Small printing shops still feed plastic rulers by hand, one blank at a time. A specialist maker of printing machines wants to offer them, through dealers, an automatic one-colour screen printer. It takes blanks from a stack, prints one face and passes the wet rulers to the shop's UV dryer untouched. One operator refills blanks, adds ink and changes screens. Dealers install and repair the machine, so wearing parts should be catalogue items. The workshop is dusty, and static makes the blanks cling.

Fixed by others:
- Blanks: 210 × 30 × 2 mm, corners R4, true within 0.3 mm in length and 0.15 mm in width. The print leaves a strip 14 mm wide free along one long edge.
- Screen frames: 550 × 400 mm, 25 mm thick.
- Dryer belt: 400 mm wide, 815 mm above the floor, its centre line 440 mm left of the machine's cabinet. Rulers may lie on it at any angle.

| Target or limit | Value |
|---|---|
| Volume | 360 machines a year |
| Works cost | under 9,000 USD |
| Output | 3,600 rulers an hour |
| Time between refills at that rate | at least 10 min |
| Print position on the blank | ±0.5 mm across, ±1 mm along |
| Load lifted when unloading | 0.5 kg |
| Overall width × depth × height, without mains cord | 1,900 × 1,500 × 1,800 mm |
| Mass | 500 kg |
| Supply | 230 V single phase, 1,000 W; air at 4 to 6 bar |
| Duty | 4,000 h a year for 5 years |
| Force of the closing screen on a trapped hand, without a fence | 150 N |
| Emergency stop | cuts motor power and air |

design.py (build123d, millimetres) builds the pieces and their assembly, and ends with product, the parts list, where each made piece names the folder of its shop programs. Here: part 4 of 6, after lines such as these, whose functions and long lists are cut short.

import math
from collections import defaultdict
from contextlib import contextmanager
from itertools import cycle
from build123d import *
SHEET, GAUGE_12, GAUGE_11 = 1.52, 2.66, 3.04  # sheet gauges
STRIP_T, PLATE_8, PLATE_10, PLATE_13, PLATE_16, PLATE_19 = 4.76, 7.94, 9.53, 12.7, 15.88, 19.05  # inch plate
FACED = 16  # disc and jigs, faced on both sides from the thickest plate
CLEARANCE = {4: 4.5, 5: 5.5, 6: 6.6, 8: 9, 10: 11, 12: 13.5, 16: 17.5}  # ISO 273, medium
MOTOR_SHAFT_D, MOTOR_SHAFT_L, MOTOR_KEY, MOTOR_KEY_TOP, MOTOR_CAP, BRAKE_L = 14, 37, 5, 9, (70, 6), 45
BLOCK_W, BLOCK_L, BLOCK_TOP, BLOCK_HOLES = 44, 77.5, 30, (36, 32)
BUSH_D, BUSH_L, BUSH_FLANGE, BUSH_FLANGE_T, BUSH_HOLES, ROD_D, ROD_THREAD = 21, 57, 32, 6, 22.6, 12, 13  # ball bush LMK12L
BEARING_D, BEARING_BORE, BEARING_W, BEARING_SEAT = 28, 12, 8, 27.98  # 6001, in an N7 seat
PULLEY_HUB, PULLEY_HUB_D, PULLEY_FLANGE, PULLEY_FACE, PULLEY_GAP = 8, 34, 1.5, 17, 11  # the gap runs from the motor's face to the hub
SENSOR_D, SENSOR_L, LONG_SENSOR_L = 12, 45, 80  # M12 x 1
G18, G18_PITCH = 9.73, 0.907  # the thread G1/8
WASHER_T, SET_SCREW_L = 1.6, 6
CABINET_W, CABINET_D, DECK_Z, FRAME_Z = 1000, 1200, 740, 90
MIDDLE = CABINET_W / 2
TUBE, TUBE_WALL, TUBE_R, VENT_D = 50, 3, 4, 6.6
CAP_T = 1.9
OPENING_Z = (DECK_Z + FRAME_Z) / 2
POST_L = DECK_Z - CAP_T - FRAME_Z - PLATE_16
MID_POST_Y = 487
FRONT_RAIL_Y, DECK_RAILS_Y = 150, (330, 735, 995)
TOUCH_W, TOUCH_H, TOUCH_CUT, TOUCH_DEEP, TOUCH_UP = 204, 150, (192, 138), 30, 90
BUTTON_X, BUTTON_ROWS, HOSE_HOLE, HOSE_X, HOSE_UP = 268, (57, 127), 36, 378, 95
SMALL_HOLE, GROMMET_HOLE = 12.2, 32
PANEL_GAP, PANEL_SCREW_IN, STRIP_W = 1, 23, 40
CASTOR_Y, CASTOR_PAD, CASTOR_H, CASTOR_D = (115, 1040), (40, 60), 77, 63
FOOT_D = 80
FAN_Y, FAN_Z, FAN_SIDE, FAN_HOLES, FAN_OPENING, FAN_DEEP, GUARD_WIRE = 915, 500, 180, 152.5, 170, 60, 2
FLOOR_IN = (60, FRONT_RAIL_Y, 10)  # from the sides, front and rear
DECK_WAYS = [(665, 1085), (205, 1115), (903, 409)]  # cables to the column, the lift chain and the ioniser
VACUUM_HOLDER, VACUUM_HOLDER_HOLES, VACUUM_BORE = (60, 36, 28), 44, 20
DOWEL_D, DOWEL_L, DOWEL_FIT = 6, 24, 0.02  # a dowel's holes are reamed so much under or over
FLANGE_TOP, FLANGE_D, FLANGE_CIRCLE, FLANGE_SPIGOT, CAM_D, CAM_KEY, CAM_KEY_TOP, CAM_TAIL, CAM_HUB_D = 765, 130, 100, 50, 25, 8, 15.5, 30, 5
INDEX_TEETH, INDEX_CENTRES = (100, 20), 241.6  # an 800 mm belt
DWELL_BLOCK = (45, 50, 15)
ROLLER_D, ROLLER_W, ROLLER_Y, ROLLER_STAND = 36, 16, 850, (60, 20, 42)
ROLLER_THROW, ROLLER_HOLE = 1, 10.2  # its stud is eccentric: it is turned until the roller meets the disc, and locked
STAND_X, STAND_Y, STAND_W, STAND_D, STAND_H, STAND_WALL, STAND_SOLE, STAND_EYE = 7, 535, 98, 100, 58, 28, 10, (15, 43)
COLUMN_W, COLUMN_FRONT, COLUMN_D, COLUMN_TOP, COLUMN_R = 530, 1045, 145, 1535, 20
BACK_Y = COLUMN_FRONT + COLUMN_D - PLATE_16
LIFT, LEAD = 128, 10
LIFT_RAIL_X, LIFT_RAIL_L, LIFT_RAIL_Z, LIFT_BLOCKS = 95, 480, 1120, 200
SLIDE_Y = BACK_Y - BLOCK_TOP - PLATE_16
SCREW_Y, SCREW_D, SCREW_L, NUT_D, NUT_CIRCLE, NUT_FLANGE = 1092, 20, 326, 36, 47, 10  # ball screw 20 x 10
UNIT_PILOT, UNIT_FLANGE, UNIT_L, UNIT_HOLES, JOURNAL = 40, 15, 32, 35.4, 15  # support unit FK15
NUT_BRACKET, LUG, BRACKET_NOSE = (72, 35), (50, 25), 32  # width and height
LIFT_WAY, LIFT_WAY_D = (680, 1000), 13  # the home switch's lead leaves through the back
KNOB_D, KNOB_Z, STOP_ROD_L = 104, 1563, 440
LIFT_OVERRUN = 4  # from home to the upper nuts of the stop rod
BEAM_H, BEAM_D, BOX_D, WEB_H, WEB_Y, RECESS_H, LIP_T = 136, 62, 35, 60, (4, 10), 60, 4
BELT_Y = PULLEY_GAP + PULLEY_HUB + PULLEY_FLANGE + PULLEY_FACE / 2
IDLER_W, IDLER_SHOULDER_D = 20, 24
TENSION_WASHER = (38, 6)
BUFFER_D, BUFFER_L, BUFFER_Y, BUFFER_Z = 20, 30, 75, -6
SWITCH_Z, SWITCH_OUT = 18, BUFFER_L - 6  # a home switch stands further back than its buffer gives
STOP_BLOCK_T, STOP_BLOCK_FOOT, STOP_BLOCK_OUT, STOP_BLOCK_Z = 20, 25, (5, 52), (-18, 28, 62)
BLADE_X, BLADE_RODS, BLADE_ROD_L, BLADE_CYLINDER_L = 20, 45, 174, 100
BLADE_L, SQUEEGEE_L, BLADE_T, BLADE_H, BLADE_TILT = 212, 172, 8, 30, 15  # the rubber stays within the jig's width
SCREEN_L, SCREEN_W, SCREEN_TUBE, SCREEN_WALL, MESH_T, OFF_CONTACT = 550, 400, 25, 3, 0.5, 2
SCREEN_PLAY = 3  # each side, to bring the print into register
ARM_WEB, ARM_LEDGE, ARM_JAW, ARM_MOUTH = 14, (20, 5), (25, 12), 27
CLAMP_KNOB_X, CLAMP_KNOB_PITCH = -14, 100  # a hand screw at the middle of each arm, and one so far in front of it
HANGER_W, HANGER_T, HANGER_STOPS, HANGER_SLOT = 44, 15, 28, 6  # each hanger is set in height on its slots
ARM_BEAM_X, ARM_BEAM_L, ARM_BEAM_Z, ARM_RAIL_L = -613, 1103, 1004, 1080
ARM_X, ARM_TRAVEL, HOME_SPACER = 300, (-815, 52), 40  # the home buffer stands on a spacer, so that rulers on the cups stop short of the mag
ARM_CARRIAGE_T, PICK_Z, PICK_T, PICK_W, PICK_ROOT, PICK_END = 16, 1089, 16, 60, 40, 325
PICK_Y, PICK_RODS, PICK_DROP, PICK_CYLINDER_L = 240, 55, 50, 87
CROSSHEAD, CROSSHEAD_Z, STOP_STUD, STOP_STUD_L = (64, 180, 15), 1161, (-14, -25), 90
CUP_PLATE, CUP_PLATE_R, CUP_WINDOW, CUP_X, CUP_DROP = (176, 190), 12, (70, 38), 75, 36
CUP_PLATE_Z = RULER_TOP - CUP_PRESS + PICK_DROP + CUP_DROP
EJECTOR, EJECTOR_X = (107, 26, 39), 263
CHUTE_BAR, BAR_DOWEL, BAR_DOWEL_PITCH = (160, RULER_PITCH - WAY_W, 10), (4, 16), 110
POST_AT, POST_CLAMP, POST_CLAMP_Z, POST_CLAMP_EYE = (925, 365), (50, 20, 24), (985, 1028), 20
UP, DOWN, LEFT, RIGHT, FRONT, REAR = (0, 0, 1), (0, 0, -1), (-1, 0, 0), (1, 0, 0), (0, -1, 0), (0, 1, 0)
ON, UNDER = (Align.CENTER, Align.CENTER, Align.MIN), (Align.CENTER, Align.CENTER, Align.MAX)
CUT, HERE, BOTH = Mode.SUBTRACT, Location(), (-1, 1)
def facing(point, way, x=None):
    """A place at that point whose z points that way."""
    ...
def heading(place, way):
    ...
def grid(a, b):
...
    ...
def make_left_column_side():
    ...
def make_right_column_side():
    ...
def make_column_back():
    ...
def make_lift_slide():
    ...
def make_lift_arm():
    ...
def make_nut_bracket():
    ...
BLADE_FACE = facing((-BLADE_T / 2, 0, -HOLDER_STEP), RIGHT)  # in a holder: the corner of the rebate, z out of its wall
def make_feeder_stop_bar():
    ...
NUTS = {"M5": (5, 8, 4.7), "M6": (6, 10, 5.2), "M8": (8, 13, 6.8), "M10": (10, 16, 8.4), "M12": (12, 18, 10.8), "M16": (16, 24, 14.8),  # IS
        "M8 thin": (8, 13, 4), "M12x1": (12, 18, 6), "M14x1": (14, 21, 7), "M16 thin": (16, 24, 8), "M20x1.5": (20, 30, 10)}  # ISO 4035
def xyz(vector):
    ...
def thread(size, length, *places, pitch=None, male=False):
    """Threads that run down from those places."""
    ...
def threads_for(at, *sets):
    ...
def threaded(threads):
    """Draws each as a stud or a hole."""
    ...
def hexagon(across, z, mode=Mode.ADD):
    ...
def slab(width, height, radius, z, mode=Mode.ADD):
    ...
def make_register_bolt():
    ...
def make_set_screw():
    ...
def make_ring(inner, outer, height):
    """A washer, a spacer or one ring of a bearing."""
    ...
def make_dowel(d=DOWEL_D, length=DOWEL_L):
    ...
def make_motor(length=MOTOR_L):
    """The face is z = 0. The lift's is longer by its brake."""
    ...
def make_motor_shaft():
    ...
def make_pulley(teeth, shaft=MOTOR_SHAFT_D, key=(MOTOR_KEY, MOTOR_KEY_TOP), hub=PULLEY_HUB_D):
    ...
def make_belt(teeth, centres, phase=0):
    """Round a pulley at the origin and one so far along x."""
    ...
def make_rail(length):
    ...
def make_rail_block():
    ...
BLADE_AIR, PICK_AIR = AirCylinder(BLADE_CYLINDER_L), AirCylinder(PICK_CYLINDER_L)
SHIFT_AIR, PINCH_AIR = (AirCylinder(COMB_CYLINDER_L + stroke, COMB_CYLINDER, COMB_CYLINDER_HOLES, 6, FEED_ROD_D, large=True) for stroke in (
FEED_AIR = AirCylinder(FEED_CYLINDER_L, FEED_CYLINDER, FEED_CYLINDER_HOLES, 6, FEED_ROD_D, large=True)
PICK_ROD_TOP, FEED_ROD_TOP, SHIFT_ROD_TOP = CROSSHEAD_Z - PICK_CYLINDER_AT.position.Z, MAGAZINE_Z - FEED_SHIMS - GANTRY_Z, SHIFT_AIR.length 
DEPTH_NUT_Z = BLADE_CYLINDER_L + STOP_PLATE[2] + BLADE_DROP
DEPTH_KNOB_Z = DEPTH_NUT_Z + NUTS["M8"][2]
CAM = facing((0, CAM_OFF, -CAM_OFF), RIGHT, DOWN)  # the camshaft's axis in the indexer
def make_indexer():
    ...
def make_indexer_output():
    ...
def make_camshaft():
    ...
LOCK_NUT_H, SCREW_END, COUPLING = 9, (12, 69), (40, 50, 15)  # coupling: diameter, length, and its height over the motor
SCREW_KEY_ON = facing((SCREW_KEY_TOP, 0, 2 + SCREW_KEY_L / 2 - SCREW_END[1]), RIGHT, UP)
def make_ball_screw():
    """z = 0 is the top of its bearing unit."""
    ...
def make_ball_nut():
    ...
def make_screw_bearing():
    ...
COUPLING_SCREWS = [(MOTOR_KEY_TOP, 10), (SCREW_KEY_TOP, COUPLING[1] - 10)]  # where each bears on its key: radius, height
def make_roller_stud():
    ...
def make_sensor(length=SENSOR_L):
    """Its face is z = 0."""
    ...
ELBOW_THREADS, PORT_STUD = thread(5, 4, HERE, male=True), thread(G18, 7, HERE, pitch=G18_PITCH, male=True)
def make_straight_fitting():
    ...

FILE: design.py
CUP_D, CUP_H, CUP_POST, STEM_TOP = 10, 12, (4, 3.5), 22
STEM_THREADS = thread(8, 15, Pos(0, 0, 15), male=True)


def make_cup_stem():
    with BuildPart() as stem:
        hexagon(12, (-6, 0))
        rounds(8, (CUP_H - CUP_DROP, 0))
        rounds(CUP_POST[0], (CUP_H - CUP_DROP - CUP_POST[1], 0))
        rounds(5, (0, STEM_TOP))
        threaded(STEM_THREADS)
        rounds(2, (-CUP_DROP, STEM_TOP), mode=CUT)
    return stem.part


def make_cup():
    post, neck = CUP_POST[0], CUP_H - CUP_POST[1]
    with BuildPart() as cup:
        turned([(CUP_D - 1, 0), (CUP_D, 0), (6, 3), (CUP_D - 0.8, 5.5), (6, neck), (6, CUP_H), (post, CUP_H), (post, neck), (CUP_D - 2.6, 5.5), (post, 3)])
    return cup.part


DISTRIBUTOR, VACUUM_SWITCH = (36, 20, 18), (10, 24)


def make_distributor():
    with BuildPart() as manifold:
        Box(*DISTRIBUTOR, align=ON)
        bore(4, 6, *[facing((x, side * DISTRIBUTOR[1] / 2, 9), (0, side, 0)) for side in BOTH for x in row(4, 5)])
        bore(6, 8, Pos(0, 0, DISTRIBUTOR[2]))
        with Locations(facing((-DISTRIBUTOR[0] / 2, 0, DISTRIBUTOR[2] / 2), LEFT)):
            Cylinder(VACUUM_SWITCH[0] / 2, VACUUM_SWITCH[1], align=ON)
        clear_for(DISTRIBUTOR_AT, DISTRIBUTOR_SCREWS)
    return manifold.part


SILENCER_D, SILENCER_L, FITTING_REACH = 30, 71, 31
EXHAUST_PORT, SUPPLY_PORT = facing((0, 0, EJECTOR[2] / 2 + 2), LEFT), facing((EJECTOR[0], 0, EJECTOR[2] / 2 - 3), RIGHT)
VACUUM_PORT = facing((80, 0, EJECTOR[2]), UP, REAR)
EJECTOR_THREADS = thread(G18, 8, EXHAUST_PORT, SUPPLY_PORT, VACUUM_PORT, pitch=G18_PITCH)


def make_ejector():
    with BuildPart() as ejector:
        block((0, EJECTOR[0]), about(EJECTOR[1]), (0, EJECTOR[2]))
        chamfer(ejector.edges().filter_by(Axis.X), 1.5)
        clear_for(EJECTOR_AT, EJECTOR_SCREWS)
        threaded(EJECTOR_THREADS)
    return ejector.part


def make_silencer_cage():
    with BuildPart() as cage:
        turned([(0, 0), (SILENCER_D, 0, 2), (SILENCER_D, SILENCER_L, 2), (0, SILENCER_L)])
        rounds(SILENCER_D - 6, (6, SILENCER_L - 14), mode=CUT)
        with Locations(*[Pos(0, 0, 14.5 + k * 17) * Rot(0, 0, turn) for k in range(3) for turn in (30, 90, 150)]):
            Box(SILENCER_D, 7, 12, mode=CUT)
        threaded(PORT_STUD)
    return cage.part


def make_supply_fitting():
    """The tube leaves along x."""
    with BuildPart() as fitting:
        hexagon(13, (0, 6))
        rounds(12, (6, FITTING_REACH))
        with Locations(facing((0, 0, FITTING_REACH), RIGHT)):
            Cylinder(8, 30)
            Cylinder(3, 15, align=ON, mode=CUT)
        threaded(PORT_STUD)
    return fitting.part


NOZZLE_THREADS = thread(SENSOR_D, 30, HERE, pitch=1, male=True)


def make_ioniser():
    with BuildPart() as nozzle:
        turned([(0, 0), (20, 0), (20, 70), (12, 85), (0, 85)])
        threaded(NOZZLE_THREADS)
    return nozzle.part


INLET_THREADS = thread(14, 20, HERE, pitch=1, male=True)


def make_air_inlet():
    with BuildPart() as inlet:
        hexagon(19, (0, 7))
        rounds(14, (7, 16))
        threaded(INLET_THREADS)
        rounds(8, (-20, 16), mode=CUT)
    return inlet.part

REGULATOR_THREADS, DUMP_VALVE_THREADS = threads_for(REGULATOR_AT, REGULATOR_SCREWS), threads_for(DUMP_VALVE_AT, DUMP_VALVE_SCREWS)
AIR_LINE = 29  # the ports' height over the panel


def air_block(threads):
    """The body of an air unit on its bracket. The air runs along x, and y is up."""
    block(about(66), about(20), (0, AIR_LINE - 20))
    block(about(40), about(40), (AIR_LINE - 20, AIR_LINE + 20))
    threaded(threads)


def make_regulator(filtered=True):
    with BuildPart() as unit:
        air_block(REGULATOR_THREADS)
        rounds(40, (AIR_LINE + 20, AIR_LINE + 42))  # gauge
        with Locations(facing((0, 0, AIR_LINE), REAR)):
            Cylinder(14, 55, align=ON)  # knob
            if filtered:
                Cylinder(17, 100, align=UNDER)  # bowl
                Cylinder(4, 115, align=UNDER)  # drain
        if filtered:
            block((-60, -20), about(36), (AIR_LINE - 18, AIR_LINE + 18))  # shut-off valve, with the knob for its padlock
            with Locations(facing((-40, 0, AIR_LINE), REAR)):
                Box(12, 34, 40, align=ON)
    return unit.part


def make_dump_valve():
    with BuildPart() as unit:
        air_block(DUMP_VALVE_THREADS)
        block(about(22), (20, 60), (AIR_LINE - 15, AIR_LINE + 15))  # coil
        with Locations(facing((0, 0, AIR_LINE), REAR)):
            Cylinder(10, 65, align=UNDER)  # silencer
    return unit.part


def make_valves():
    with BuildPart() as manifold:
        block(about(VALVE_HOLES + 12), about(60), (0, EAR_T))
        block(about(VALVES_L), about(60), (0, 25))
        with Locations(*[(x, 15, 25) for x in VALVE_X]):
            Box(18, 110, 30, align=ON)
        clear_for(VALVES_AT, VALVE_SCREWS)
    return manifold.part


# ---------------------------------------------------------------- bought parts: cabinet and controls
PAD_H, STEM_Z = 26, 112
FOOT_THREADS = thread(16, STEM_Z - PAD_H - 12, Pos(0, 0, STEM_Z), male=True)


def make_foot_pad():
    with BuildPart() as pad:
        turned([(0, 0), (FOOT_D, 0, 1.5), (FOOT_D, 9), (FOOT_D / 2, PAD_H), (0, PAD_H)])
    return pad.part


def make_foot_stem():
    with BuildPart() as stem:
        hexagon(22, (PAD_H, PAD_H + 12))
        threaded(FOOT_THREADS)
    return stem.part


CASTOR_TRAIL, WHEEL_W = 18, 28
CASTOR_THREADS = thread(12, 12, Pos(0, 0, 12), male=True)
WHEEL = facing((0, -CASTOR_TRAIL, CASTOR_D / 2 - CASTOR_H), RIGHT)  # under the castor's top


def make_castor():
    axle = WHEEL.position
    with BuildPart() as fork:
        rounds(44, (-11, 0))
        with BuildSketch(Plane.YZ):
            Polygon((-14, -8), (axle.Y - 8, axle.Z - 8), (axle.Y + 8, axle.Z - 8), (14, -8), align=None)
        extrude(amount=WHEEL_W / 2 + 2.5, both=True)
        block(about(WHEEL_W + 1), about(CASTOR_D), (-CASTOR_H, -11), CUT)
        with Locations(WHEEL):
            Cylinder(4, WHEEL_W + 10)
        threaded(CASTOR_THREADS)
    return fork.part


def make_wheel():
    with BuildPart() as wheel:
        turned([(8.2, -WHEEL_W / 2), (CASTOR_D, -WHEEL_W / 2, 4), (CASTOR_D, WHEEL_W / 2, 4), (8.2, WHEEL_W / 2)])
    return wheel.part


FAN_THREADS, FAN_HUB = threads_for(FAN_AT, FAN_SCREWS), 70


def make_fan():
    back = -SHEET - FAN_DEEP
    with BuildPart() as frame:
        slab(FAN_SIDE, FAN_SIDE, 10, (back, -SHEET))
        rounds(FAN_OPENING, (back, -SHEET), mode=CUT)
        rounds(FAN_HUB, (back, back + 10))
        with Locations((0, 0, back)):
            for turn in (0, 90):
                Box(FAN_OPENING + 4, 8, 4, rotation=(0, 0, turn), align=ON)
        threaded(FAN_THREADS)
    return frame.part


def make_fan_rotor():
    with BuildPart() as rotor:
        rounds(FAN_HUB, (-SHEET - FAN_DEEP + 10.2, -SHEET - 6))
        with Locations(*[Rot(0, 0, k * 72) * Pos(54, 0, -28) * Rot(35, 0, 0) for k in range(5)]):
            Box(52, 56, 2)
    return rotor.part


def make_fan_guard():
    with BuildPart() as guard:
        with BuildSketch():
            for radius in range(FAN_OPENING // 2 + 1, 20, -9):
                Circle(radius)
                Circle(radius - GUARD_WIRE, mode=CUT)
            for turn in (45, -45):
                Rectangle(FAN_HOLES * math.sqrt(2), 2 * GUARD_WIRE, rotation=turn)
            Circle(14)
            with Locations(*grid(FAN_HOLES, FAN_HOLES)):
                Circle(5.5)
                Circle(CLEARANCE[5] / 2, mode=CUT)
        extrude(amount=GUARD_WIRE)
    return guard.part


TOUCH_THREADS, TOUCH_FACE, TOUCH_GLASS, BEZEL_H = threads_for(TOUCH_AT, TOUCH_SCREWS), (186, 132), (155, 87), 6


def make_touch_screen():
    with BuildPart() as case:
        slab(TOUCH_W, TOUCH_H, 4, (0, BEZEL_H))
        chamfer(case.edges().group_by(Axis.Z)[-1], 2)
        slab(*TOUCH_FACE, 2, (BEZEL_H - 2, BEZEL_H), CUT)
        slab(TOUCH_CUT[0] - 1, TOUCH_CUT[1] - 1, 2, (-TOUCH_DEEP, 0))
        threaded(TOUCH_THREADS)
    return case.part


def make_touch_face():
    with BuildPart() as face:
        slab(*TOUCH_FACE, 2, (BEZEL_H - 2, BEZEL_H - 0.5))
        slab(*TOUCH_GLASS, 1, (BEZEL_H - 2, BEZEL_H), CUT)
    return face.part


def make_touch_glass():
    with BuildPart() as glass:
        slab(*TOUCH_GLASS, 1, (BEZEL_H - 2, BEZEL_H - 1))
    return glass.part


def make_touch_clamp():
    edge = TOUCH_CUT[0] / 2
    with BuildPart() as clamp:
        block((edge - 16, edge + 7), about(100), (-TOUCH_DEEP - 3, -TOUCH_DEEP))
        block((edge + 4, edge + 7), about(100), (-TOUCH_DEEP, -SHEET))
        clear_for(TOUCH_AT, TOUCH_SCREWS)
    return clamp.part


BARREL_THREADS, SHORT_THREADS, SMALL_THREADS = (thread(d, length, HERE, pitch=1, male=True) for d, length in ((22, 45), (22, 14), (12, 25)))
BEZEL = (29.5, 11)


def make_bezel():
    with BuildPart() as bezel:
        turned([(0, 0), (BEZEL[0], 0), (BEZEL[0], BEZEL[1], 1.5), (21, BEZEL[1]), (21, 5), (0, 5)])
        threaded(BARREL_THREADS)
    return bezel.part


def make_button_cap():
    with BuildPart() as cap:
        turned([(0, 5), (20.8, 5), (20.8, BEZEL[1] + 2, 2), (0, BEZEL[1] + 2)])
    return cap.part


def make_mushroom():
    with BuildPart() as head:
        turned([(0, 5), (20.8, 5), (20.8, 24), (40, 24, 1), (40, 34), (30, 39), (0, 39)])
    return head.part


def make_ring_nut():
    with BuildPart() as nut:
        rounds(29, (0, 7))
        rounds(22, (0, 7), mode=CUT)
        with PolarLocations(14.5, 6):
            Box(3, 3, 14, mode=CUT)
    return nut.part


def make_switch_plate():
    with BuildPart() as plate:
        slab(52, 52, 6, (0, 8))
        threaded(SHORT_THREADS)
    return plate.part


def make_switch_knob():
    with BuildPart() as knob:
        turned([(0, 8), (30, 8), (27, 16), (0, 16)])
        slab(9, 38, 4, (8, 30))
    return knob.part


PACK_THREADS = thread(22, 14, HERE, pitch=1)


def make_switch_pack():
    with BuildPart() as pack:
        slab(43, 43, 6, (-52, 0))
        threaded(PACK_THREADS)
    return pack.part


def make_socket():
    with BuildPart() as socket:
        turned([(0, 0), (22, 0), (22, 2), (31, 2), (31, 5, 1), (20, 5), (20, 11), (15, 11), (15, 3), (0, 3)])
        threaded(SHORT_THREADS)
    return socket.part


def make_socket_cap():
    with BuildPart() as cap:  # hangs on its strap
        rounds(31, (0, 2))
        block(about(7), (-76, 0), (0, 2))
        rounds(22, (0, 2), mode=CUT)
        rounds(25, (0, 9), [(0, -52)])
    return cap.part


def make_fuse_holder():
    with BuildPart() as holder:
        turned([(0, 0), (17, 0), (17, 4), (14, 4), (14, 13, 1), (0, 13)])
        threaded(SMALL_THREADS)
    return holder.part


def make_pedal_socket():
    with BuildPart() as socket:
        turned([(0, 0), (16, 0), (16, 2), (12, 2), (12, 11), (9, 11), (9, 3), (0, 3)])
        threaded(SMALL_THREADS)
    return socket.part


GLAND_THREADS = thread(20, 13, HERE, pitch=1.5, male=True)


def make_gland():
    with BuildPart() as gland:
        hexagon(24, (0, 6))
        turned([(0, 6), (23, 6), (23, 26, 4), (0, 26)])
        threaded(GLAND_THREADS)
        rounds(9, (-13, 26), mode=CUT)
    return gland.part


def make_cased_unit(size, ears, at, screws):
    """A driver, a supply or an ejector on its mounting plate."""
    with BuildPart() as unit:
        Box(*ears, EAR_T, align=ON)
        Box(*size, align=ON)
        clear_for(at, screws)
    return unit.part


DIN_W, DIN_H, DIN_WEB = 35, 7.5, 27  # EN 60715


def make_din_rail():
    with BuildPart() as rail:
        block(about(DIN_L), about(DIN_WEB), (0, DIN_H))
        block(about(DIN_L), about(DIN_W), (DIN_H - 1, DIN_H))
        block(about(DIN_L), about(DIN_WEB - 2), (1, DIN_H), CUT)
        clear_for(DIN_AT, DIN_SCREWS)
    return rail.part


def make_din_unit(name, height, depth):
    """Its foot clips behind the rail's flanges."""
    width = ON_DIN[name][1]
    with BuildPart() as unit:
        block(about(width), about(height), (DIN_H - 3, depth * 0.7))
        block(about(width), about(min(height, 45)), (DIN_H, depth))
        block(about(width), about(DIN_W), (DIN_H - 1, DIN_H), CUT)
        block(about(width), about(DIN_W - 1.2), (0, DIN_H), CUT)
    return unit.part


def make_earth_tag():
    with BuildPart() as tag:
        rounds(10, (0, TAG_T))
        block(about(5), (-20, 0), (0, TAG_T))
        rounds(CLEARANCE[5], (0, TAG_T), mode=CUT)
    return tag.part


STUD_THREADS = thread(5, 12, below(Pos(0, 0, STUD_FLANGE[1])), male=True)


def make_earth_stud():
    with BuildPart() as stud:
        rounds(STUD_FLANGE[0], (0, STUD_FLANGE[1]))
        threaded(STUD_THREADS)
    return stud.part


def make_grommet(hole, plate, wall):
    lip = 2
    with BuildPart() as grommet:
        rounds(hole + 2 * lip, (-plate - lip, -plate))
        rounds(hole, (-plate, 0))
        rounds(hole + 2 * lip, (0, lip))
        rounds(hole - 2 * wall, (-plate - lip, lip), mode=CUT)
    return grommet.part


KNOB_H, KNOB_HUB, KNOB_SCREW_Z = 50, 34, 10
KNOB_THREADS = thread(16, 22, below(HERE)) + thread(5, 10, facing((0, KNOB_HUB / 2, KNOB_SCREW_Z), REAR))


def make_star_knob():
    with BuildPart() as knob:
        turned([(0, 0), (KNOB_HUB, 0), (KNOB_HUB, 22), (KNOB_D, 33), (KNOB_D, KNOB_H, 4), (0, KNOB_H)])
        rounds(30, (0, KNOB_H), ring(KNOB_D + 4, 7), CUT)
        threaded(KNOB_THREADS)
    return knob.part


HAND_SCREW_L, THRUST_PAD = 20, (3.2, 0.8)  # the flat of a ball in its tip stands still on the work
HAND_SCREW_THREADS = thread(6, HAND_SCREW_L - THRUST_PAD[1], HERE, male=True)


def make_hand_screw():
    with BuildPart() as screw:
        turned([(0, 0), (12, 0), (12, 6), (24, 6, 1), (24, 14, 1), (0, 14)])
        rounds(THRUST_PAD[0], (-HAND_SCREW_L, 0))
        threaded(HAND_SCREW_THREADS)
    return screw.part


# ---------------------------------------------------------------- how it goes together
PLACES, BODIES, JOINS, STEPS, SCREW_KINDS = defaultdict(list), defaultdict(list, frame=[]), [], [[]], {}


def copy(name, place, body):
    PLACES[name].append(place)
    BODIES[body].append(f"{name}-{len(PLACES[name])}")
    return BODIES[body][-1]


def fit(name, places, way=UP, travel=100, body="frame", **how):
    """Puts a copy at each place, from a direction in its own coordinates, and gives their names."""
    names, ways = [], defaultdict(list)
    for place in places if isinstance(places, list) else [places]:
        names.append(copy(name, place, body))
        ways[tuple(xyz(heading(place, way)))].append(names[-1])
    STEPS[-1] += [{"put": copies, **(how or {"from": list(start), "travel": travel})} for start, copies in ways.items()]
    return names


def fit_unit(at, way, travel, *parts):
    """Puts the parts of one bought unit in one step. Each is a name, with its body and its place in the unit if it has them."""
    parts = [(part, "frame") if isinstance(part, str) else part for part in parts]
    names = [copy(name, at * place[0] if place else at, body) for name, body, *place in parts]
    STEPS[-1].append({"put": names, "from": xyz(heading(at, way)), "travel": travel})
    return names


def screw(*sets, body="frame", travel=None):
    for screws in sets:
        SCREW_KINDS[screws.name] = {"bought": screws.standard, "finish": "zinc steel"}
        fit(screws.name, [above(place, -screws.sunk) for place in screws.places], UP, travel or screws.length + screws.sunk + 1, body)


@contextmanager
def group(name, way, travel, then=None):
    """What is fitted inside is built on the bench, and put in as one. then: a second move, further out."""
    STEPS.append([])
    yield
    steps = STEPS.pop()
    way_in = {"path": [xyz(Vector(way) * travel), list(then)]} if then else {"from": xyz(way), "travel": travel}
    STEPS[-1] += [{"group": name, "steps": steps}, {"put": [f"@{name}"], **way_in}]


def join(kind, firsts, seconds):
    JOINS.extend([first, second, kind] for first, second in zip(firsts, cycle(seconds)))


def fit_sensor(name, at, face, body="frame", length=SENSOR_L):
    """It is screwed in from behind, and locked by a nut on the face that lies so far behind its own."""
    fit(name, at, DOWN, length + 5, body)
    fit("Nut M12x1", above(at, -face), UP, face + 1, body)


def fit_pulley(name, at, key_top, body):
    fit(name, above(at, PULLEY_GAP), UP, 40, body)
    fit("Set screw", at * facing((key_top + SET_SCREW_L, 0, PULLEY_GAP + PULLEY_HUB / 2), RIGHT), UP, 12, body)


def fit_cylinder(name, at, air, way, bodies, turns=(0, 0), first=None):
    """first: what its first port has in place of an elbow."""
    fit_unit(at, way, 160, (f"{name} cylinder", bodies[0]), (f"{name} piston rod", bodies[1]))
    for port, turn, fitting in zip(air.ports, turns, (first or air.elbow, air.elbow)):
        fit(fitting, at * port * Rot(0, 0, turn), UP, 10, bodies[0])


def fit_earth(at, piece, **how):
    """The stud is welded on before the piece is coated, and masked."""
    join("weld", fit("Earth stud", at, UP, 20), piece)
    fit("Earth tag", above(at, STUD_FLANGE[1]), UP, 20, **how)
    fit("Nut M5", above(at, STUD_FLANGE[1] + TAG_T), UP, 20, **how)


def fit_chain(chain, bodies):
    fit("Chain fixed end", chain.at, UP, 30, bodies[0])
    screw(chain.fixed_screws, body=bodies[0])
    for k, place in enumerate(chain.links):
        fit("Chain link", place, body=f"{chain.name} link {k}", in_place="opened")
    fit("Chain moving end", chain.end, body=bodies[1], in_place="opened")
    screw(chain.moving_screws, body=bodies[1])


def build_frame():
    corners = [Pos(x, y) * Rot(0, 0, 180 * (y > TUBE)) for y in ENDS_Y for x in SIDES_X]
    deck = fit("Deck", DECK_AT)
    rails = fit("Cross rail", [Pos(MIDDLE, y, DECK_RAIL_Z) for y in (FRONT_RAIL_Y, *DECK_RAILS_Y)], DOWN)
    tops = fit("Side rail", [Pos(x, CABINET_D / 2, TOP_RAIL_Z) * Rot(0, 0, 90) for x in SIDES_X], DOWN)
    rear = fit("Cross rail", Pos(MIDDLE, ENDS_Y[1], TOP_RAIL_Z), DOWN)
    posts = fit("Post", [above(at, FRAME_Z + PLATE_16 + POST_L / 2) for at in corners], FRONT)
    mids = fit("Mid post", [Pos(x, MID_POST_Y, OPENING_Z) for x in SIDES_X], DOWN)
    lows = fit("Side rail", [Pos(x, CABINET_D / 2, LOW_RAIL_Z) * Rot(0, 0, 90) for x in SIDES_X], DOWN)
    rear += fit("Cross rail", Pos(MIDDLE, ENDS_Y[1], LOW_RAIL_Z), DOWN)
    front = fit("Cross rail", Pos(MIDDLE, FRONT_RAIL_Y, LOW_RAIL_Z) * Rot(0, 0, 180), DOWN)
    bars = fit("Backplate bar", BACKPLATE_BARS_AT, UP, 100)
    join("weld", bars + bars[::-1], front + rails[:1])
    for side in (0, 1):
        join("weld", rails + deck + [posts[side], posts[side + 2], mids[side]], [tops[side]])
        join("weld", front + [posts[side], posts[side + 2], mids[side]], [lows[side]])
        join("weld", rear, [posts[side + 2]])
    join("weld", rails + rear[:1], deck)
    join("weld", fit("Post cap", [above(at, DECK_Z - CAP_T) for at in corners]), posts)
    join("weld", fit("Foot plate", [above(at, FRAME_Z) for at in corners], DOWN), posts)
    join("weld", fit("Castor pad", [Pos(x, y, FRAME_Z - PLATE_13) for y in CASTOR_Y for x in SIDES_X], DOWN), lows)
    strips = [at * Rot(0, 0, turn) * Pos((STRIP_W - width) / 2, 0, -SHEET) for at, width in OPENINGS for turn in (0, 180)]
    join("weld", fit("Panel strip", strips, UP, 20), [lows[0]] * 4 + [lows[1]] * 4 + rear[1:] * 2)
    join("weld", front + rear[1:], fit("Floor", Pos(MIDDLE, (CABINET_D + FLOOR_IN[1] - FLOOR_IN[2]) / 2, FRAME_Z), DOWN))
    cheek_y = (FRONT_RAIL_Y + TUBE / 2) / 2
    cheeks = fit("Cheek", [facing((TUBE, cheek_y, OPENING_Z), LEFT), facing((CABINET_W - TUBE, cheek_y, OPENING_Z), RIGHT)], DOWN, 100)
    panel = fit("Front panel", FRONT_PANEL_AT, FRONT, 150)
    desk = fit("Control panel", NOSE_AT, FRONT, 150)
    join("weld", front + cheeks + desk, panel)
    join("weld", posts[:2] + cheeks, desk)
    fit_earth(FRAME_STUD_AT, front, path=[[0, 30, 0], [0, 0, 200], [0, CABINET_D, 0]])
    join("snap", fit("Deck grommet", [Pos(*point, DECK_Z) for point in DECK_WAYS[1:]], UP, 20), deck)
    fit("Nut M16 thin", [below(at, -FRAME_Z) for at in corners], UP, 20)
    for at in corners:
        fit_unit(at, DOWN, 40, "Foot pad", "Foot stem")
    for y in CASTOR_Y:
        for x in SIDES_X:
            fit_unit(Pos(x, y, FRAME_Z - PLATE_13), DOWN, 20, "Castor", ("Castor wheel", "frame", WHEEL))


def build_controls():
    fit_unit(TOUCH_AT, UP, 60, "Touch screen", "Touch screen face", "Touch screen glass")
    fit("Touch screen clamp", [TOUCH_AT, TOUCH_AT * Rot(0, 0, 180)], DOWN, 20)
    screw(TOUCH_SCREWS)
    for at, parts in ((LAMP_AT, ("Lamp bezel", "Lamp lens")), (START_AT, ("Start bezel", "Start button")), (STOP_AT, ("Stop bezel", "Stop button")), (SOCKET_PLACE, ("Socket", "Socket cap"))):
        fit_unit(at, UP, 50, *parts)
        fit("Ring nut", below(at, SHEET), UP, 150)
    join("snap", fit("Grommet", HOSES_AT, UP, 20), ["Control panel-1"])
    fit_unit(SWITCH_AT, UP, 30, "Switch plate", "Switch knob")
    fit("Switch contacts", above(SWITCH_AT, -SHEET), DOWN, 150)
    for name, at in (("Fuse holder", FUSE_PLACE), ("Pedal socket", PEDAL_PLACE)):
        fit(name, at, UP, 30)
        fit("Nut M12x1", below(at, SHEET), UP, 150)
    with group("backplate", REAR, CABINET_D):
        fit("Backplate", BACKPLATE_AT)
        for name, at in (("Stepper driver", DRIVERS_AT), ("Motor supply", MOTOR_SUPPLY_AT), ("Logic supply", LOGIC_SUPPLY_AT), ("Valve manifold", VALVES_AT),
                         ("Table ejector", TABLE_EJECTOR_AT), ("Mounting rail", DIN_AT)):
            fit(name, at)
        fit("Earth tag", above(EARTH_SCREW.places[0], -TAG_T))
        screw(DRIVER_SCREWS, MOTOR_SUPPLY_SCREWS, LOGIC_SUPPLY_SCREWS, VALVE_SCREWS, TABLE_EJECTOR_SCREWS, DIN_SCREWS, EARTH_SCREW)
        for name, (x, _) in ON_DIN.items():
            join("snap", fit(name, DIN_AT * Pos(x, 0), UP, 30), ["Mounting rail-1"])
    screw(BACKPLATE_SCREWS)


def build_table():
    with group("indexer", DOWN, 100, (0, 900, 0)):
        fit_unit(INDEXER_AT, UP, 100, "Indexer", ("Indexer output", "table"), ("Camshaft", "camshaft", CAM))
        fit("Dwell block", DWELL_BLOCK_AT, LEFT)
        screw(DWELL_BLOCK_SCREWS)
        fit_sensor("Proximity switch", DWELL_SENSOR_AT, DWELL_SENSOR_AT.position.Z - DWELL_BLOCK_AT.position.Z - DWELL_BLOCK[2])
        fit("Dwell flag", FLAG_AT, body="camshaft")
        screw(FLAG_SCREW, body="camshaft")
        fit("Index motor plate", INDEX_PLATE_AT)
        fit_unit(INDEX_MOTOR_AT, DOWN, 60, "Motor", ("Motor shaft", "index rotor"))
        screw(INDEX_MOTOR_SCREWS)
        fit_pulley("Cam pulley", INDEX_PLATE_AT, CAM_KEY_TOP, "camshaft")
        fit_pulley("Index pulley", INDEX_MOTOR_AT, MOTOR_KEY_TOP, "index rotor")
        fit("Index belt", above(INDEX_PLATE_AT, BELT_Y), in_place="wound")
        screw(INDEX_PLATE_SCREWS)  # with the belt drawn tight
    screw(INDEXER_SCREWS)
    fit("Feeder stop bar", TIE_AT)
    screw(TIE_SCREWS, JACK_SCREW)
    fit("Roller stand", ROLLER_STAND_AT)
    screw(ROLLER_STAND_SCREWS)
    fit_unit(ROLLER_AT, UP, 35, "Roller stud", ("Roller", "frame", Pos(ROLLER_THROW, 0, 2.1)))
    fit("Nut M10", below(ROLLER_AT, ROLLER_STAND[1]), UP, 20)
    fit("Vacuum holder", VACUUM_HOLDER_AT)
    screw(VACUUM_HOLDER_SCREWS)
    fit("Vacuum spring", above(VACUUM_HOLDER_AT, VACUUM_HOLDER[2]))
    with group("vacuum shoe", UP, 100):
        fit("Vacuum shoe", VACUUM_SHOE_AT)
        fit("Straight fitting", VACUUM_FITTING_AT, UP, 10)
    screw(VACUUM_KEY_SCREW)
    fit("Sensor stand", STAND_AT)
    screw(STAND_SCREWS)
    fit_sensor("Light sensor", TABLE_SENSOR_AT, SENSOR_L - 5 - STAND_WALL)
    join("press", fit("Dowel", HUB_AT * Pos(*HUB_DOWEL, -DOWEL_L / 2), body="table"), ["Indexer output-1"])
    hub = fit("Hub", HUB_AT, body="table")
    screw(HUB_SCREWS, body="table")
    join("press", fit("Dowel", DISC_AT * Pos(*DISC_DOWEL, -FACED - DOWEL_L / 2), body="table"), hub)
    with group("disc", UP, 100):
        disc = fit("Disc", DISC_AT, body="table")
        screw(TABLE_DOG, body="table")
        join("press", fit("Dowel", [at * Pos(x, y, -FACED - DOWEL_L / 2) for at in JIGS_AT for x, y in JIG_DOWELS], body="table"), disc)
    screw(DISC_SCREWS, body="table")
    fit("Jig", JIGS_AT, body="table")
    screw(JIG_SCREWS, body="table")

def build_column():
    with group("column", UP, 100):
        fit("Column base", COLUMN_BASE_AT)
        back = fit("Column back", BACK_AT, REAR)
        join("snap", fit("Column grommet", facing((LIFT_WAY[0], BACK_Y, LIFT_WAY[1]), FRONT), UP, 25), back)
        fit("Left column side", COLUMN_SIDES_AT[0])
        fit("Right column side", COLUMN_SIDES_AT[1])
        screw(COLUMN_FOOT_SCREWS)
        fit_sensor("Proximity switch", LIFT_SENSOR_AT, BLOCK_TOP - 3)
        fit("Lift rail", LIFT_RAILS_AT, UP, 20)
        screw(LIFT_RAIL_SCREWS)
        for blocks in zip(*LIFT_BLOCKS_AT):
            fit("Lift block", list(blocks), RIGHT, 520, "lift")
        fit_unit(UNIT_AT, UP, 60, "Screw bearing", ("Screw bearing rings", "lift rotor", Pos(0, 0, -UNIT_L)))
        screw(UNIT_SCREWS)
        with group("slide", UP, 850):
            fit("Lift slide", SLIDE_AT, body="lift")
            fit("Lift arm", LIFT_ARMS_AT, FRONT, body="lift")
            fit("Nut bracket", NUT_AT, FRONT, body="lift")
            screw(LIFT_ARM_SCREWS, NUT_BRACKET_SCREWS, body="lift")
            fit_unit(HERE, DOWN, 100, ("Ball screw", "lift rotor", UNIT_AT), ("Ball nut", "lift nut", NUT_AT))
            fit("Shoulder screw", SHOULDER_SCREWS_AT, UP, 50, "lift")
            fit("Stop lug", LUG_AT, FRONT, body="lift")
            screw(LUG_SCREWS, body="lift")
        screw(LIFT_BLOCK_SCREWS, body="lift")
        fit("Lift-off switch", LIFT_OFF_SWITCH_AT, DOWN, 100, "lift")
        fit("Nut M12x1", facing((MIDDLE, SLIDE_Y + PLATE_16, LIFT_OFF_SWITCH_AT.position.Z), REAR), UP, 60, "lift")
        fit("Shaft nut", above(UNIT_AT, -UNIT_L), DOWN, 45, "lift rotor")
        fit("Screw key", UNIT_AT * SCREW_KEY_ON, UP, 30, "lift rotor")
    screw(COLUMN_SCREWS)
    coupling = above(LIFT_MOTOR_AT, COUPLING[2])
    set_screws = [coupling * facing((r + SET_SCREW_L, 0, z), RIGHT) for r, z in COUPLING_SCREWS]
    with group("lift motor", DOWN, 100, (0, 250, 0)):
        fit_unit(LIFT_MOTOR_AT, DOWN, 60, "Brake motor", ("Brake motor shaft", "lift rotor"))
        fit("Coupling", coupling, body="lift rotor")
        fit("Set screw", set_screws[0], UP, 14, "lift rotor")
        fit("Motor bell", LIFT_MOTOR_AT)
        screw(LIFT_MOTOR_SCREWS)
    for at, side in zip(BELL_SCREWS.places, (1, 1, -1, -1)):  # in by the column's open front, round the ball screw
        fit(BELL_SCREWS.name, at, path=[[0, 0, 55], [side * 30, 0, 0], [0, -110, 0]])
    fit("Set screw", set_screws[1], UP, 150, "lift rotor")
    top, nut = Pos(MIDDLE, SCREW_Y, KNOB_Z), NUTS["M16"][2]
    with group("column top", UP, STOP_ROD_L):
        fit("Column top", COLUMN_TOP_AT)
        fit("Stop rod", above(top, KNOB_THREADS[0]["to"][2]), UP, STOP_ROD_L)
        for k in (1, 0):  # the upper stop, locked against each other
            fit("Nut M16", above(LUG_AT, LUG[1] + LIFT_OVERRUN + k * nut), DOWN, STOP_ROD_L / 2 + 10)
        fit("Nut M16", Pos(MIDDLE, SCREW_Y, COLUMN_TOP))  # locks the rod
        fit("Star knob", top)
        fit("Set screw", top * facing((0, 16 / 2 + SET_SCREW_L, KNOB_SCREW_Z), REAR), UP, 12)
    screw(COLUMN_TOP_SCREWS)
    for k in (1, 2):  # the lower stop
        fit("Nut M16", above(LUG_AT, -LIFT - k * nut), path=[[0, 0, -48 + k * 14], [0, -100, 0]])
    fit("Column cover", COVER_AT)
    fit("Column hatch", HATCH_AT)
    screw(COVER_SCREWS, HATCH_SCREWS)
    fit("Chain anchor", ANCHOR_AT, LEFT)
    screw(ANCHOR_SCREWS)


def build_axis(axis, name, carrier):
    """Fills a beam that is already in its place."""
    mover, rotor, idler = (name.lower() + part for part in ("", " rotor", " idler"))
    fit(f"{name} rail", axis.rail, UP, 30, carrier)
    screw(axis.rail_screws, body=carrier)
    for at in axis.blocks[::-1]:
        fit(f"{name} block", at, LEFT, 1100, mover)
    fit_unit(axis.motor, DOWN, 60, ("Motor", carrier), ("Motor shaft", rotor))
    screw(axis.motor_screws, body=carrier)
    fit_pulley("Pulley", axis.motor, MOTOR_KEY_TOP, rotor)
    fit("Idler shaft", above(axis.idler, WEB_Y[1]), UP, 60, carrier)
    fit("Tension washer", below(axis.idler, -WEB_Y[0]), UP, 30, carrier)
    fit("Nut M12", below(axis.idler, TENSION_WASHER[1] - WEB_Y[0]), UP, 30, carrier)
    seat = above(axis.idler, BELT_Y - IDLER_W / 2)
    with group(idler, heading(seat, UP), 60):
        wheel = fit("Idler", seat, body=idler)
        rings = fit_unit(seat, DOWN, 20, ("Bearing outer ring", idler), ("Bearing inner ring", carrier))[:1]
        fit("Bearing spacer", above(seat, BEARING_W), UP, 20, carrier)
        rings += fit_unit(above(seat, IDLER_W - BEARING_W), UP, 20, ("Bearing outer ring", idler), ("Bearing inner ring", carrier))[:1]
        join("press", rings, wheel)
    fit("Idler washer", above(seat, IDLER_W), UP, 30, carrier)
    screw(axis.idler_screw, body=carrier)
    fit(f"{name} belt", above(axis.idler, BELT_Y), body=carrier, in_place="wound")
    with group(f"{mover} belt clamp", heading(axis.at, REAR), 60):
        fit("Belt clamp", axis.clamp, body=mover)
        fit("Belt jaw", axis.clamp, body=mover)
        screw(axis.jaw_screws, body=mover)
    fit(f"{name} carriage", axis.carriage, REAR, 30, mover)
    screw(axis.block_screws, axis.clamp_screws, body=mover)
    fit(f"{name} idler end", axis.ends[0], LEFT, 30, carrier)
    fit(f"{name} motor end", axis.ends[1], RIGHT, 30, carrier)
    screw(axis.end_screws, axis.tension_screw, body=carrier)


def fit_end_stop(face, body, home, spacer=0):
    """The buffer at one end of a beam, and the switch at its home end: z points at the carriage."""
    if spacer:
        fit("Buffer spacer", face(BUFFER_Z), UP, 15, body)
    fit("Buffer", above(face(BUFFER_Z), spacer), UP, 15, body)
    if home:
        name, length = ("Long proximity switch", LONG_SENSOR_L) if spacer else ("Proximity switch", SENSOR_L)
        fit_sensor(name, above(face(SWITCH_Z), SWITCH_OUT + spacer), SWITCH_OUT + spacer, body, length)


def build_printer():
    fit("Print beam", PRINTER.at, REAR, body="lift")
    screw(*PRINT_BEAM_SCREWS, body="lift")
    build_axis(PRINTER, "Print", "lift")
    for at, side, end in zip(STOP_BLOCKS_AT, (1, -1), ("far", "home")):
        with group(f"{end} stop", FRONT, 100):
            fit("Stop block", at, body="lift")
            fit_end_stop(lambda z: at * facing((side * STOP_BLOCK_T / 2, BUFFER_Y - BOX_D, z), (side, 0, 0)), "lift", end == "home")
    screw(STOP_BLOCK_SCREWS, body="lift")
    fit("Print cover", PRINTER.cover, REAR, 40, "lift")
    screw(PRINTER.cover_screws, body="lift")
    fit("Screen hanger", HANGERS_AT, DOWN, 20, "lift")
    fit("Washer M8", [above(at, -WASHER_T) for at in HANGER_SCREWS.places], UP, 20, "lift")
    screw(HANGER_SCREWS, body="lift")
    for k, (at, side) in enumerate(zip(SCREEN_ARMS_AT, BOTH)):
        with group(f"screen arm {k + 1}", FRONT, 100):
            fit("Screen arm", at, body="lift")
            fit("Hand screw", [at * Pos(CLAMP_KNOB_X, side * y, MESH_T + SCREEN_TUBE + HAND_SCREW_L) for y in (-CLAMP_KNOB_PITCH, 0)], body="lift")
    screw(SCREEN_ARM_SCREWS, body="lift")
    with group("screen", FRONT, 500):
        bars = above(SCREEN_AT, MESH_T + SCREEN_TUBE / 2)
        longs = fit("Long screen bar", [bars * Rot(0, 0, turn) * Pos(0, (SCREEN_TUBE - SCREEN_W) / 2) for turn in (0, 180)], body="lift")
        shorts = fit("Short screen bar", [bars * Rot(0, 0, turn) * Pos(0, (SCREEN_TUBE - SCREEN_L) / 2) for turn in (90, 270)], body="lift")
        join("weld", longs + longs[::-1], shorts)
        join("glue", longs + shorts, fit("Mesh", SCREEN_AT, DOWN, body="lift"))
    fit("Nut M6", [above(at, SCREEN_PLAY + ARM_WEB - SIDE_SET_L) for at in SIDE_SET_SCREWS.places], UP, 20, "lift")  # the nuts lock the register
    screw(SIDE_SET_SCREWS, body="lift")
    fit("Nut M5", [above(at, REAR_SET_GAP + HANGER_T - REAR_SET_L) for at in REAR_SET_AT], UP, 20, "lift")
    fit("Register bolt", REAR_SET_AT, UP, REAR_SET_L + 1, "lift")
    with group("print head", UP, 300):
        fit("Head plate", HEAD_AT, body="print")
        fit("Ball bush", BLADE_BUSHES_AT, DOWN, body="print")
        screw(BLADE_BUSH_SCREWS, body="print")
        for at, blade, turn in zip(BLADE_CYLINDERS_AT, BLADES, (90, -90)):
            fit_cylinder("Blade", at, BLADE_AIR, UP, ("print", blade), (0, turn))
        fit("Depth stop plate", STOP_PLATE_AT, body="print")
        screw(BLADE_CYLINDER_SCREWS, STOP_PLATE_SCREWS, body="print")
        for k, (blade, name, t) in enumerate(zip(BLADES, ("Squeegee", "Flood bar"), (BLADE_T, SHEET))):
            fit("Nut M8", above(BLADE_CYLINDERS_AT[k], DEPTH_NUT_Z), body=blade)
            fit("Depth knob", above(BLADE_CYLINDERS_AT[k], DEPTH_KNOB_Z), body=blade)
            fit("Blade rod", [BRIDGES_AT[k] * Pos(0, side * BLADE_RODS) for side in BOTH], DOWN, 200, blade)
            with group(f"{blade} bridge", DOWN, 60):
                fit("Blade bridge", BRIDGES_AT[k], body=blade)
                fit("Hand screw", [YOKES_AT[k] * Pos(*point, HAND_SCREW_L) for point in LEVEL_SCREWS], body=blade)
            screw(BRIDGE_SCREWS[k], body=blade)
            fit("Blade yoke", YOKES_AT[k], DOWN, body=blade)
            screw(YOKE_SCREWS[k], body=blade)
            with group(f"{blade} holder", DOWN, 60):
                fit("Blade holder", HOLDERS_AT[k], body=blade)
                fit(name, HOLDERS_AT[k] * BLADE_FACE, body=blade)
                fit("Blade strip", above(HOLDERS_AT[k] * BLADE_FACE, t), body=blade)
                screw(BLADE_CLAMP_SCREWS[k], body=blade)
            screw(PIVOT_SCREWS[k], body=blade)
        with group("head guard", FRONT, 220):
            join("weld", fit("Head guard", GUARD_AT, body="print"), fit("Head guard side", GUARD_AT, RIGHT, body="print"))
        screw(GUARD_SCREWS, body="print")
    screw(HEAD_SCREWS, body="print")
    fit("Print chain bracket", PRINT_BRACKET_AT, body="print")
    screw(PRINT_BRACKET_SCREWS, body="print")
    fit("Chain outrigger", OUTRIGGER_AT, LEFT, body="lift")
    screw(OUTRIGGER_SCREWS, body="lift")
    fit_chain(PRINT_CHAIN, ("lift", "print"))
    fit_chain(LIFT_CHAIN, ("frame", "lift"))


def build_feeder():
    with group("gantry", UP, 100):
        fit("Feeder base", GANTRY_AT)
        fit("Feeder upright", UPRIGHTS_AT)
        fit("Feeder rail", FEED_RAILS_AT, UP, 30)
        screw(UPRIGHT_SCREWS, FEED_RAIL_SCREWS)
        fit("Feeder block", FEED_BLOCKS_AT, RIGHT, 100, "feeder")
        fit_cylinder("Feeder", FEED_CYLINDER_AT, FEED_AIR, UP, ("frame", "feeder"), (-90, -90), "Check valve")  # it holds the magazine up without air
        screw(FEED_CYLINDER_SCREWS)
    screw(FEEDER_SCREWS)
    fit("Feeder shims", above(FEED_CYLINDER_AT, FEED_ROD_TOP), UP, 20, "feeder")
    with group("magazine", UP, 150):
        plate = fit("Magazine plate", MAGAZINE_AT, body="feeder")
        join("press", fit("Stack rod", [MAGAZINE_AT * Pos(x, y, PLATE_19) for x, y in STACK_RODS], body="feeder"), plate)
        fit("Feeder shoe", SHOES_AT, body="feeder")
        for k, at in enumerate(CHUTE_BARS_AT):
            with group(f"chute bar {k + 1}", DOWN, 20):
                bar = fit("Chute bar", at, body="feeder")
                join("press", fit("Small dowel", [at * Pos(x, y, -BAR_DOWEL[1] / 2) for x, y in BAR_DOWELS], UP, 20, "feeder"), bar)
        screw(SHOE_SCREWS, CHUTE_BAR_SCREWS, body="feeder")
        with group("clamp comb", DOWN, 60):
            leaf = fit("Clamp comb", PINCH_AT, body="clamp")
            join("glue", fit("Clamp pad", PADS_AT, UP, 10, "clamp"), leaf)
        with group("gate", DOWN, 70):
            join("weld", fit("Gate comb", COMB_AT, body="escapement"), fit("Comb spacer", above(COMB_AT, SHEET), body="escapement"))  # spot welds
            fit("Comb dog", DOG_AT, body="escapement")
            screw(COMB_SCREWS, body="escapement")
        fit("Comb guide", GUIDES_AT, DOWN, body="feeder")
        screw(GUIDE_SCREWS, body="feeder")
        with group("escapement cylinder", UP, 60):
            fit("Escapement bracket", SHIFT_BRACKET_AT, body="feeder")
            fit_cylinder("Escapement", SHIFT_CYLINDER_AT, SHIFT_AIR, DOWN, ("feeder", "escapement"), (-90, -90))
            screw(SHIFT_CYLINDER_SCREWS, body="feeder")
            fit("Floating joint", above(SHIFT_CYLINDER_AT, SHIFT_ROD_TOP), UP, 20, "escapement")
        screw(SHIFT_BRACKET_SCREWS, body="feeder")
        screw(DOG_SCREW, body="escapement")
        with group("clamp cylinder", heading(MAGAZINE_AT, REAR), 60):
            fit("Clamp bracket", PINCH_BRACKET_AT, body="feeder")
            fit_cylinder("Clamp", PINCH_CYLINDER_AT, PINCH_AIR, DOWN, ("feeder", "clamp"), (90, 90))
            screw(PINCH_CYLINDER_SCREWS, body="feeder")
            fit("Clamp dog", PINCH_DOG_AT, FRONT, 20, "clamp")
        screw(PINCH_BRACKET_SCREWS, body="feeder")
        screw(PINCH_DOG_SCREWS, body="clamp")
    screw(FEED_BLOCK_SCREWS, FEED_ROD_SCREW, body="feeder")
    fit("Feeder top bar", TOP_BAR_AT)
    screw(TOP_BAR_SCREWS)
    join("press", fit("Stack rod", Pos(*POST_AT, DECK_Z)), ["Deck-1"])
    for name, at in zip(("Ioniser clamp", "Sensor clamp"), POST_CLAMPS_AT):
        fit(name, at, UP, 200)
        fit("Set screw", at * facing((-ROD_D / 2 - SET_SCREW_L, 0, 0), LEFT), UP, 12)
    eyes = [at * facing((POST_CLAMP_EYE, -POST_CLAMP[1] / 2, 0), FRONT) for at in POST_CLAMPS_AT]
    fit("Ioniser", eyes[0], UP, 32)
    fit_sensor("Light sensor", above(eyes[1], 12), 12)

def build_arm():
    with group("support", UP, 100):
        fit("Support foot", SUPPORT_FOOT_AT)
        fit("Gusset", GUSSETS_AT)
        fit("Support plate", SUPPORT_AT, FRONT)
        screw(SOLE_SCREWS, GUSSET_SCREWS, SUPPORT_SCREWS)
    screw(SUPPORT_FOOT_SCREWS)
    with group("arm", UP, 200):
        fit("Arm beam", ARM.at)
        build_axis(ARM, "Arm", "frame")
        for x, side, spacer in ((0, 1, 0), (ARM_BEAM_L, -1, HOME_SPACER)):
            fit_end_stop(lambda z: ARM.at * facing((x, BUFFER_Y, z), (side, 0, 0)), "frame", x > 0, spacer)
        fit("Arm cover", ARM.cover, REAR, 40)
        screw(ARM.cover_screws)
    screw(BEAM_SCREWS)
    with group("pick head", UP, 250):
        fit("Pick arm", PICK_AT, body="arm")
        fit("Ball bush", PICK_BUSHES_AT, DOWN, body="arm")
        fit_cylinder("Pick", PICK_CYLINDER_AT, PICK_AIR, DOWN, ("arm", "pick"), (90, 90))
        screw(PICK_BUSH_SCREWS, PICK_CYLINDER_SCREWS, body="arm")
        fit("Pick rod", [above(at, CUP_PLATE_Z + PLATE_8 - PICK_Z) for at in PICK_BUSHES_AT], UP, 200, "pick")
        fit("Crosshead", CROSSHEAD_AT, body="pick")
        screw(CROSSHEAD_SCREWS, body="pick")
        fit("Stop stud", Pos(ARM_X + STOP_STUD[0], PICK_Y + STOP_STUD[1], PICK_Z + PICK_T + PICK_DROP + STOP_STUD_L), body="pick")
        fit("Nut M10", CROSSHEAD_AT * Pos(*STOP_STUD, CROSSHEAD[2]), body="pick")
        with group("cups", DOWN, 30):
            fit("Cup plate", CUP_PLATE_AT, body="pick")
            fit("Distributor", DISTRIBUTOR_AT, body="pick")
            screw(DISTRIBUTOR_SCREWS, body="pick")
            for point in CUPS:
                fit_unit(CUP_PLATE_AT * Pos(*point), DOWN, 30, ("Cup stem", "pick"), ("Cup", "pick", Pos(0, 0, -CUP_DROP)))
            fit("Nut M8 thin", [CUP_PLATE_AT * Pos(*point, PLATE_8) for point in CUPS], UP, 20, "pick")
        screw(CUP_PLATE_SCREWS, body="pick")
    screw(PICK_ARM_SCREWS, body="arm")
    fit("Ejector", EJECTOR_AT, body="arm")
    screw(EJECTOR_SCREWS, body="arm")
    fit_unit(EJECTOR_AT * EXHAUST_PORT, UP, 20, ("Silencer cage", "arm"), ("Silencer element", "arm", Pos(0, 0, 6)))
    fit("Supply fitting", EJECTOR_AT * SUPPLY_PORT, UP, 20, "arm")
    fit("Large elbow", EJECTOR_AT * VACUUM_PORT, UP, 10, "arm")
    fit("Arm chain bracket", ARM_BRACKET_AT, body="arm")
    screw(ARM_BRACKET_SCREWS, body="arm")
    fit_chain(ARM_CHAIN, ("frame", "arm"))


def close_cabinet():
    with group("fan panel", LEFT, 100):
        fit_earth(PANEL_STUDS_AT[1], fit("Fan panel", LEFT_BAYS[1]))
        fit_unit(FAN_AT, DOWN, 30, "Fan", "Fan rotor")
        fit("Fan guard", FAN_AT)
        fit("Dump valve", DUMP_VALVE_AT)
        screw(FAN_SCREWS, DUMP_VALVE_SCREWS)
        fit("Air inlet", AIR_AT)
        fit("Nut M14x1", below(AIR_AT, SHEET), UP, 25)
    with group("rear panel", REAR, 100):
        fit_earth(PANEL_STUDS_AT[4], fit("Rear panel", REAR_BAY))
        fit("Gland", GLAND_AT)
        fit("Nut M20x1.5", below(GLAND_AT, SHEET), UP, 25)
    with group("air panel", RIGHT, 100):
        panel = fit("Air panel", RIGHT_BAYS[0])
        fit_earth(PANEL_STUDS_AT[2], panel)
        fit("Regulator", REGULATOR_AT)
        fit("Squeegee regulator", PRINT_AIR_AT)
        screw(REGULATOR_SCREWS, PRINT_AIR_SCREWS)
        join("snap", fit("Grommet", AIR_WAY_AT, UP, 20), panel)
        fit_unit(RESET_AT, UP, 50, "Reset bezel", "Reset button")
        fit("Ring nut", below(RESET_AT, SHEET), UP, 60)
    for k, side, name in ((0, "left", "Side panel"), (3, "vent", "Vent panel")):
        with group(f"{side} panel", heading(OPENINGS[k][0], UP), 100):
            fit_earth(PANEL_STUDS_AT[k], fit(name, OPENINGS[k][0]))
    screw(*PANEL_SCREWS)


BLADES = ("squeegee", "flood bar")
for stage in (build_frame, build_controls, build_table, build_column, build_printer, build_feeder, build_arm, close_cabinet):
    stage()


def placed(name, piece):
    return [place * piece for place in PLACES[name]]


if __name__ == "__main__":
    assembly = Compound(children=[
        *placed("Deck", make_deck()),  # Deck
        *placed("Cross rail", make_cross_rail()),  # Cross rail
        *placed("Side rail", make_side_rail()),  # Side rail
        *placed("Post", make_post()),  # Post
        *placed("Mid post", make_mid_post()),  # Mid post
        *placed("Backplate bar", make_backplate_bar()),  # Backplate bar
        *placed("Post cap", make_post_cap()),  # Post cap
        *placed("Foot plate", make_foot_plate()),  # Foot plate
        *placed("Castor pad", make_castor_pad()),  # Castor pad
        *placed("Panel strip", make_panel_strip()),  # Panel strip
        *placed("Floor", make_floor()),  # Floor
        *placed("Cheek", make_cheek()),  # Cheek
        *placed("Front panel", make_front_panel()),  # Front panel
        *placed("Control panel", make_control_panel()),  # Control panel
        *placed("Earth stud", make_earth_stud()),  # Earth stud
        *placed("Earth tag", make_earth_tag()),  # Earth tag
        *placed("Deck grommet", make_grommet(HOSE_HOLE, PLATE_10, 2)),  # Deck grommet
        *placed("Foot pad", make_foot_pad()),  # Foot pad
        *placed("Foot stem", make_foot_stem()),  # Foot stem
        *placed("Castor", make_castor()),  # Castor
        *placed("Castor wheel", make_wheel()),  # Castor wheel
        *placed("Touch screen", make_touch_screen()),  # Touch screen
        *placed("Touch screen face", make_touch_face()),  # Touch screen face
        *placed("Touch screen glass", make_touch_glass()),  # Touch screen glass
        *placed("Touch screen clamp", make_touch_clamp()),  # Touch screen clamp
        *placed("Lamp bezel", make_bezel()),  # Lamp bezel
        *placed("Lamp lens", make_button_cap()),  # Lamp lens
        *placed("Ring nut", make_ring_nut()),  # Ring nut
        *placed("Start bezel", make_bezel()),  # Start bezel
        *placed("Start button", make_button_cap()),  # Start button
        *placed("Stop bezel", make_bezel()),  # Stop bezel
        *placed("Stop button", make_mushroom()),  # Stop button
        *placed("Socket", make_socket()),  # Socket
        *placed("Socket cap", make_socket_cap()),  # Socket cap
        *placed("Grommet", make_grommet(GROMMET_HOLE, SHEET, 3)),  # Grommet
        *placed("Switch plate", make_switch_plate()),  # Switch plate
        *placed("Switch knob", make_switch_knob()),  # Switch knob
        *placed("Switch contacts", make_switch_pack()),  # Switch contacts
        *placed("Fuse holder", make_fuse_holder()),  # Fuse holder
        *placed("Pedal socket", make_pedal_socket()),  # Pedal socket
        *placed("Backplate", make_backplate()),  # Backplate
        *placed("Stepper driver", make_cased_unit((48, 151, 97), (48, 176), DRIVERS_AT[0], DRIVER_SCREWS)),  # Stepper driver
        *placed("Motor supply", make_cased_unit((225, 124, 41), (252, 124), MOTOR_SUPPLY_AT, MOTOR_SUPPLY_SCREWS)),  # Motor supply
        *placed("Logic supply", make_cased_unit((159, 97, 30), (186, 97), LOGIC_SUPPLY_AT, LOGIC_SUPPLY_SCREWS)),  # Logic supply
        *placed("Valve manifold", make_valves()),  # Valve manifold
        *placed("Table ejector", make_cased_unit((30, 90, 55), (30, 116), TABLE_EJECTOR_AT, TABLE_EJECTOR_SCREWS)),  # Table ejector
        *placed("Mounting rail", make_din_rail()),  # Mounting rail
        *placed("Terminals", make_din_unit("Terminals", 50, 47)),  # Terminals
        *placed("PLC", make_din_unit("PLC", 90, 80)),  # PLC
        *placed("Safety relay", make_din_unit("Safety relay", 100, 110)),  # Safety relay
        *placed("Contactor", make_din_unit("Contactor", 77, 90)),  # Contactor
        *placed("Breaker", make_din_unit("Breaker", 82, 75)),  # Breaker
        *placed("Indexer", make_indexer()),  # Indexer
        *placed("Indexer output", make_indexer_output()),  # Indexer output
        *placed("Camshaft", make_camshaft()),  # Camshaft
        *placed("Dwell block", make_dwell_block()),  # Dwell block
        *placed("Proximity switch", make_sensor()),  # Proximity switch
        *placed("Dwell flag", make_dwell_flag()),  # Dwell flag
        *placed("Index motor plate", make_index_motor_plate()),  # Index motor plate
        *placed("Motor", make_motor()),  # Motor
        *placed("Motor shaft", make_motor_shaft()),  # Motor shaft
        *placed("Cam pulley", make_pulley(INDEX_TEETH[0], CAM_D, (CAM_KEY, CAM_KEY_TOP), CAM_HUB_D)),  # Cam pulley
        *placed("Set screw", make_set_screw()),  # Set screw
        *placed("Register bolt", make_register_bolt()),  # Register bolt
        *placed("Index pulley", make_pulley(INDEX_TEETH[1])),  # Index pulley
        *placed("Index belt", make_belt(INDEX_TEETH, INDEX_CENTRES)),  # Index belt
        *placed("Feeder stop bar", make_feeder_stop_bar()),  # Feeder stop bar
        *placed("Roller stand", make_roller_stand()),  # Roller stand
        *placed("Roller stud", make_roller_stud()),  # Roller stud
        *placed("Roller", make_ring(10.1, ROLLER_D, ROLLER_W)),  # Roller
        *placed("Vacuum holder", make_vacuum_holder()),  # Vacuum holder
        *placed("Vacuum spring", make_vacuum_spring()),  # Vacuum spring
        *placed("Vacuum shoe", make_vacuum_shoe()),  # Vacuum shoe
        *placed("Straight fitting", make_straight_fitting()),  # Straight fitting
        *placed("Sensor stand", make_sensor_stand()),  # Sensor stand
        *placed("Light sensor", make_sensor()),  # Light sensor
        *placed("Hub", make_hub()),  # Hub
        *placed("Dowel", make_dowel()),  # Dowel
        *placed("Disc", make_disc()),  # Disc
        *placed("Jig", make_jig()),  # Jig
        *placed("Column base", make_column_base()),  # Column base
        *placed("Column back", make_column_back()),  # Column back
        *placed("Column grommet", make_grommet(LIFT_WAY_D, PLATE_16, 3)),  # Column grommet
        *placed("Left column side", make_left_column_side()),  # Left column side
        *placed("Right column side", make_right_column_side()),  # Right column side
        *placed("Lift rail", make_rail(LIFT_RAIL_L)),  # Lift rail
        *placed("Lift block", make_rail_block()),  # Lift block
        *placed("Screw bearing", make_screw_bearing()),  # Screw bearing
        *placed("Screw bearing rings", make_ring(JOURNAL, 22, UNIT_L + 2)),  # Screw bearing rings
        *placed("Lift slide", make_lift_slide()),  # Lift slide
        *placed("Lift arm", make_lift_arm()),  # Lift arm
        *placed("Nut bracket", make_nut_bracket()),  # Nut bracket
        *placed("Ball screw", make_ball_screw()),  # Ball screw
        *placed("Ball nut", make_ball_nut()),  # Ball nut
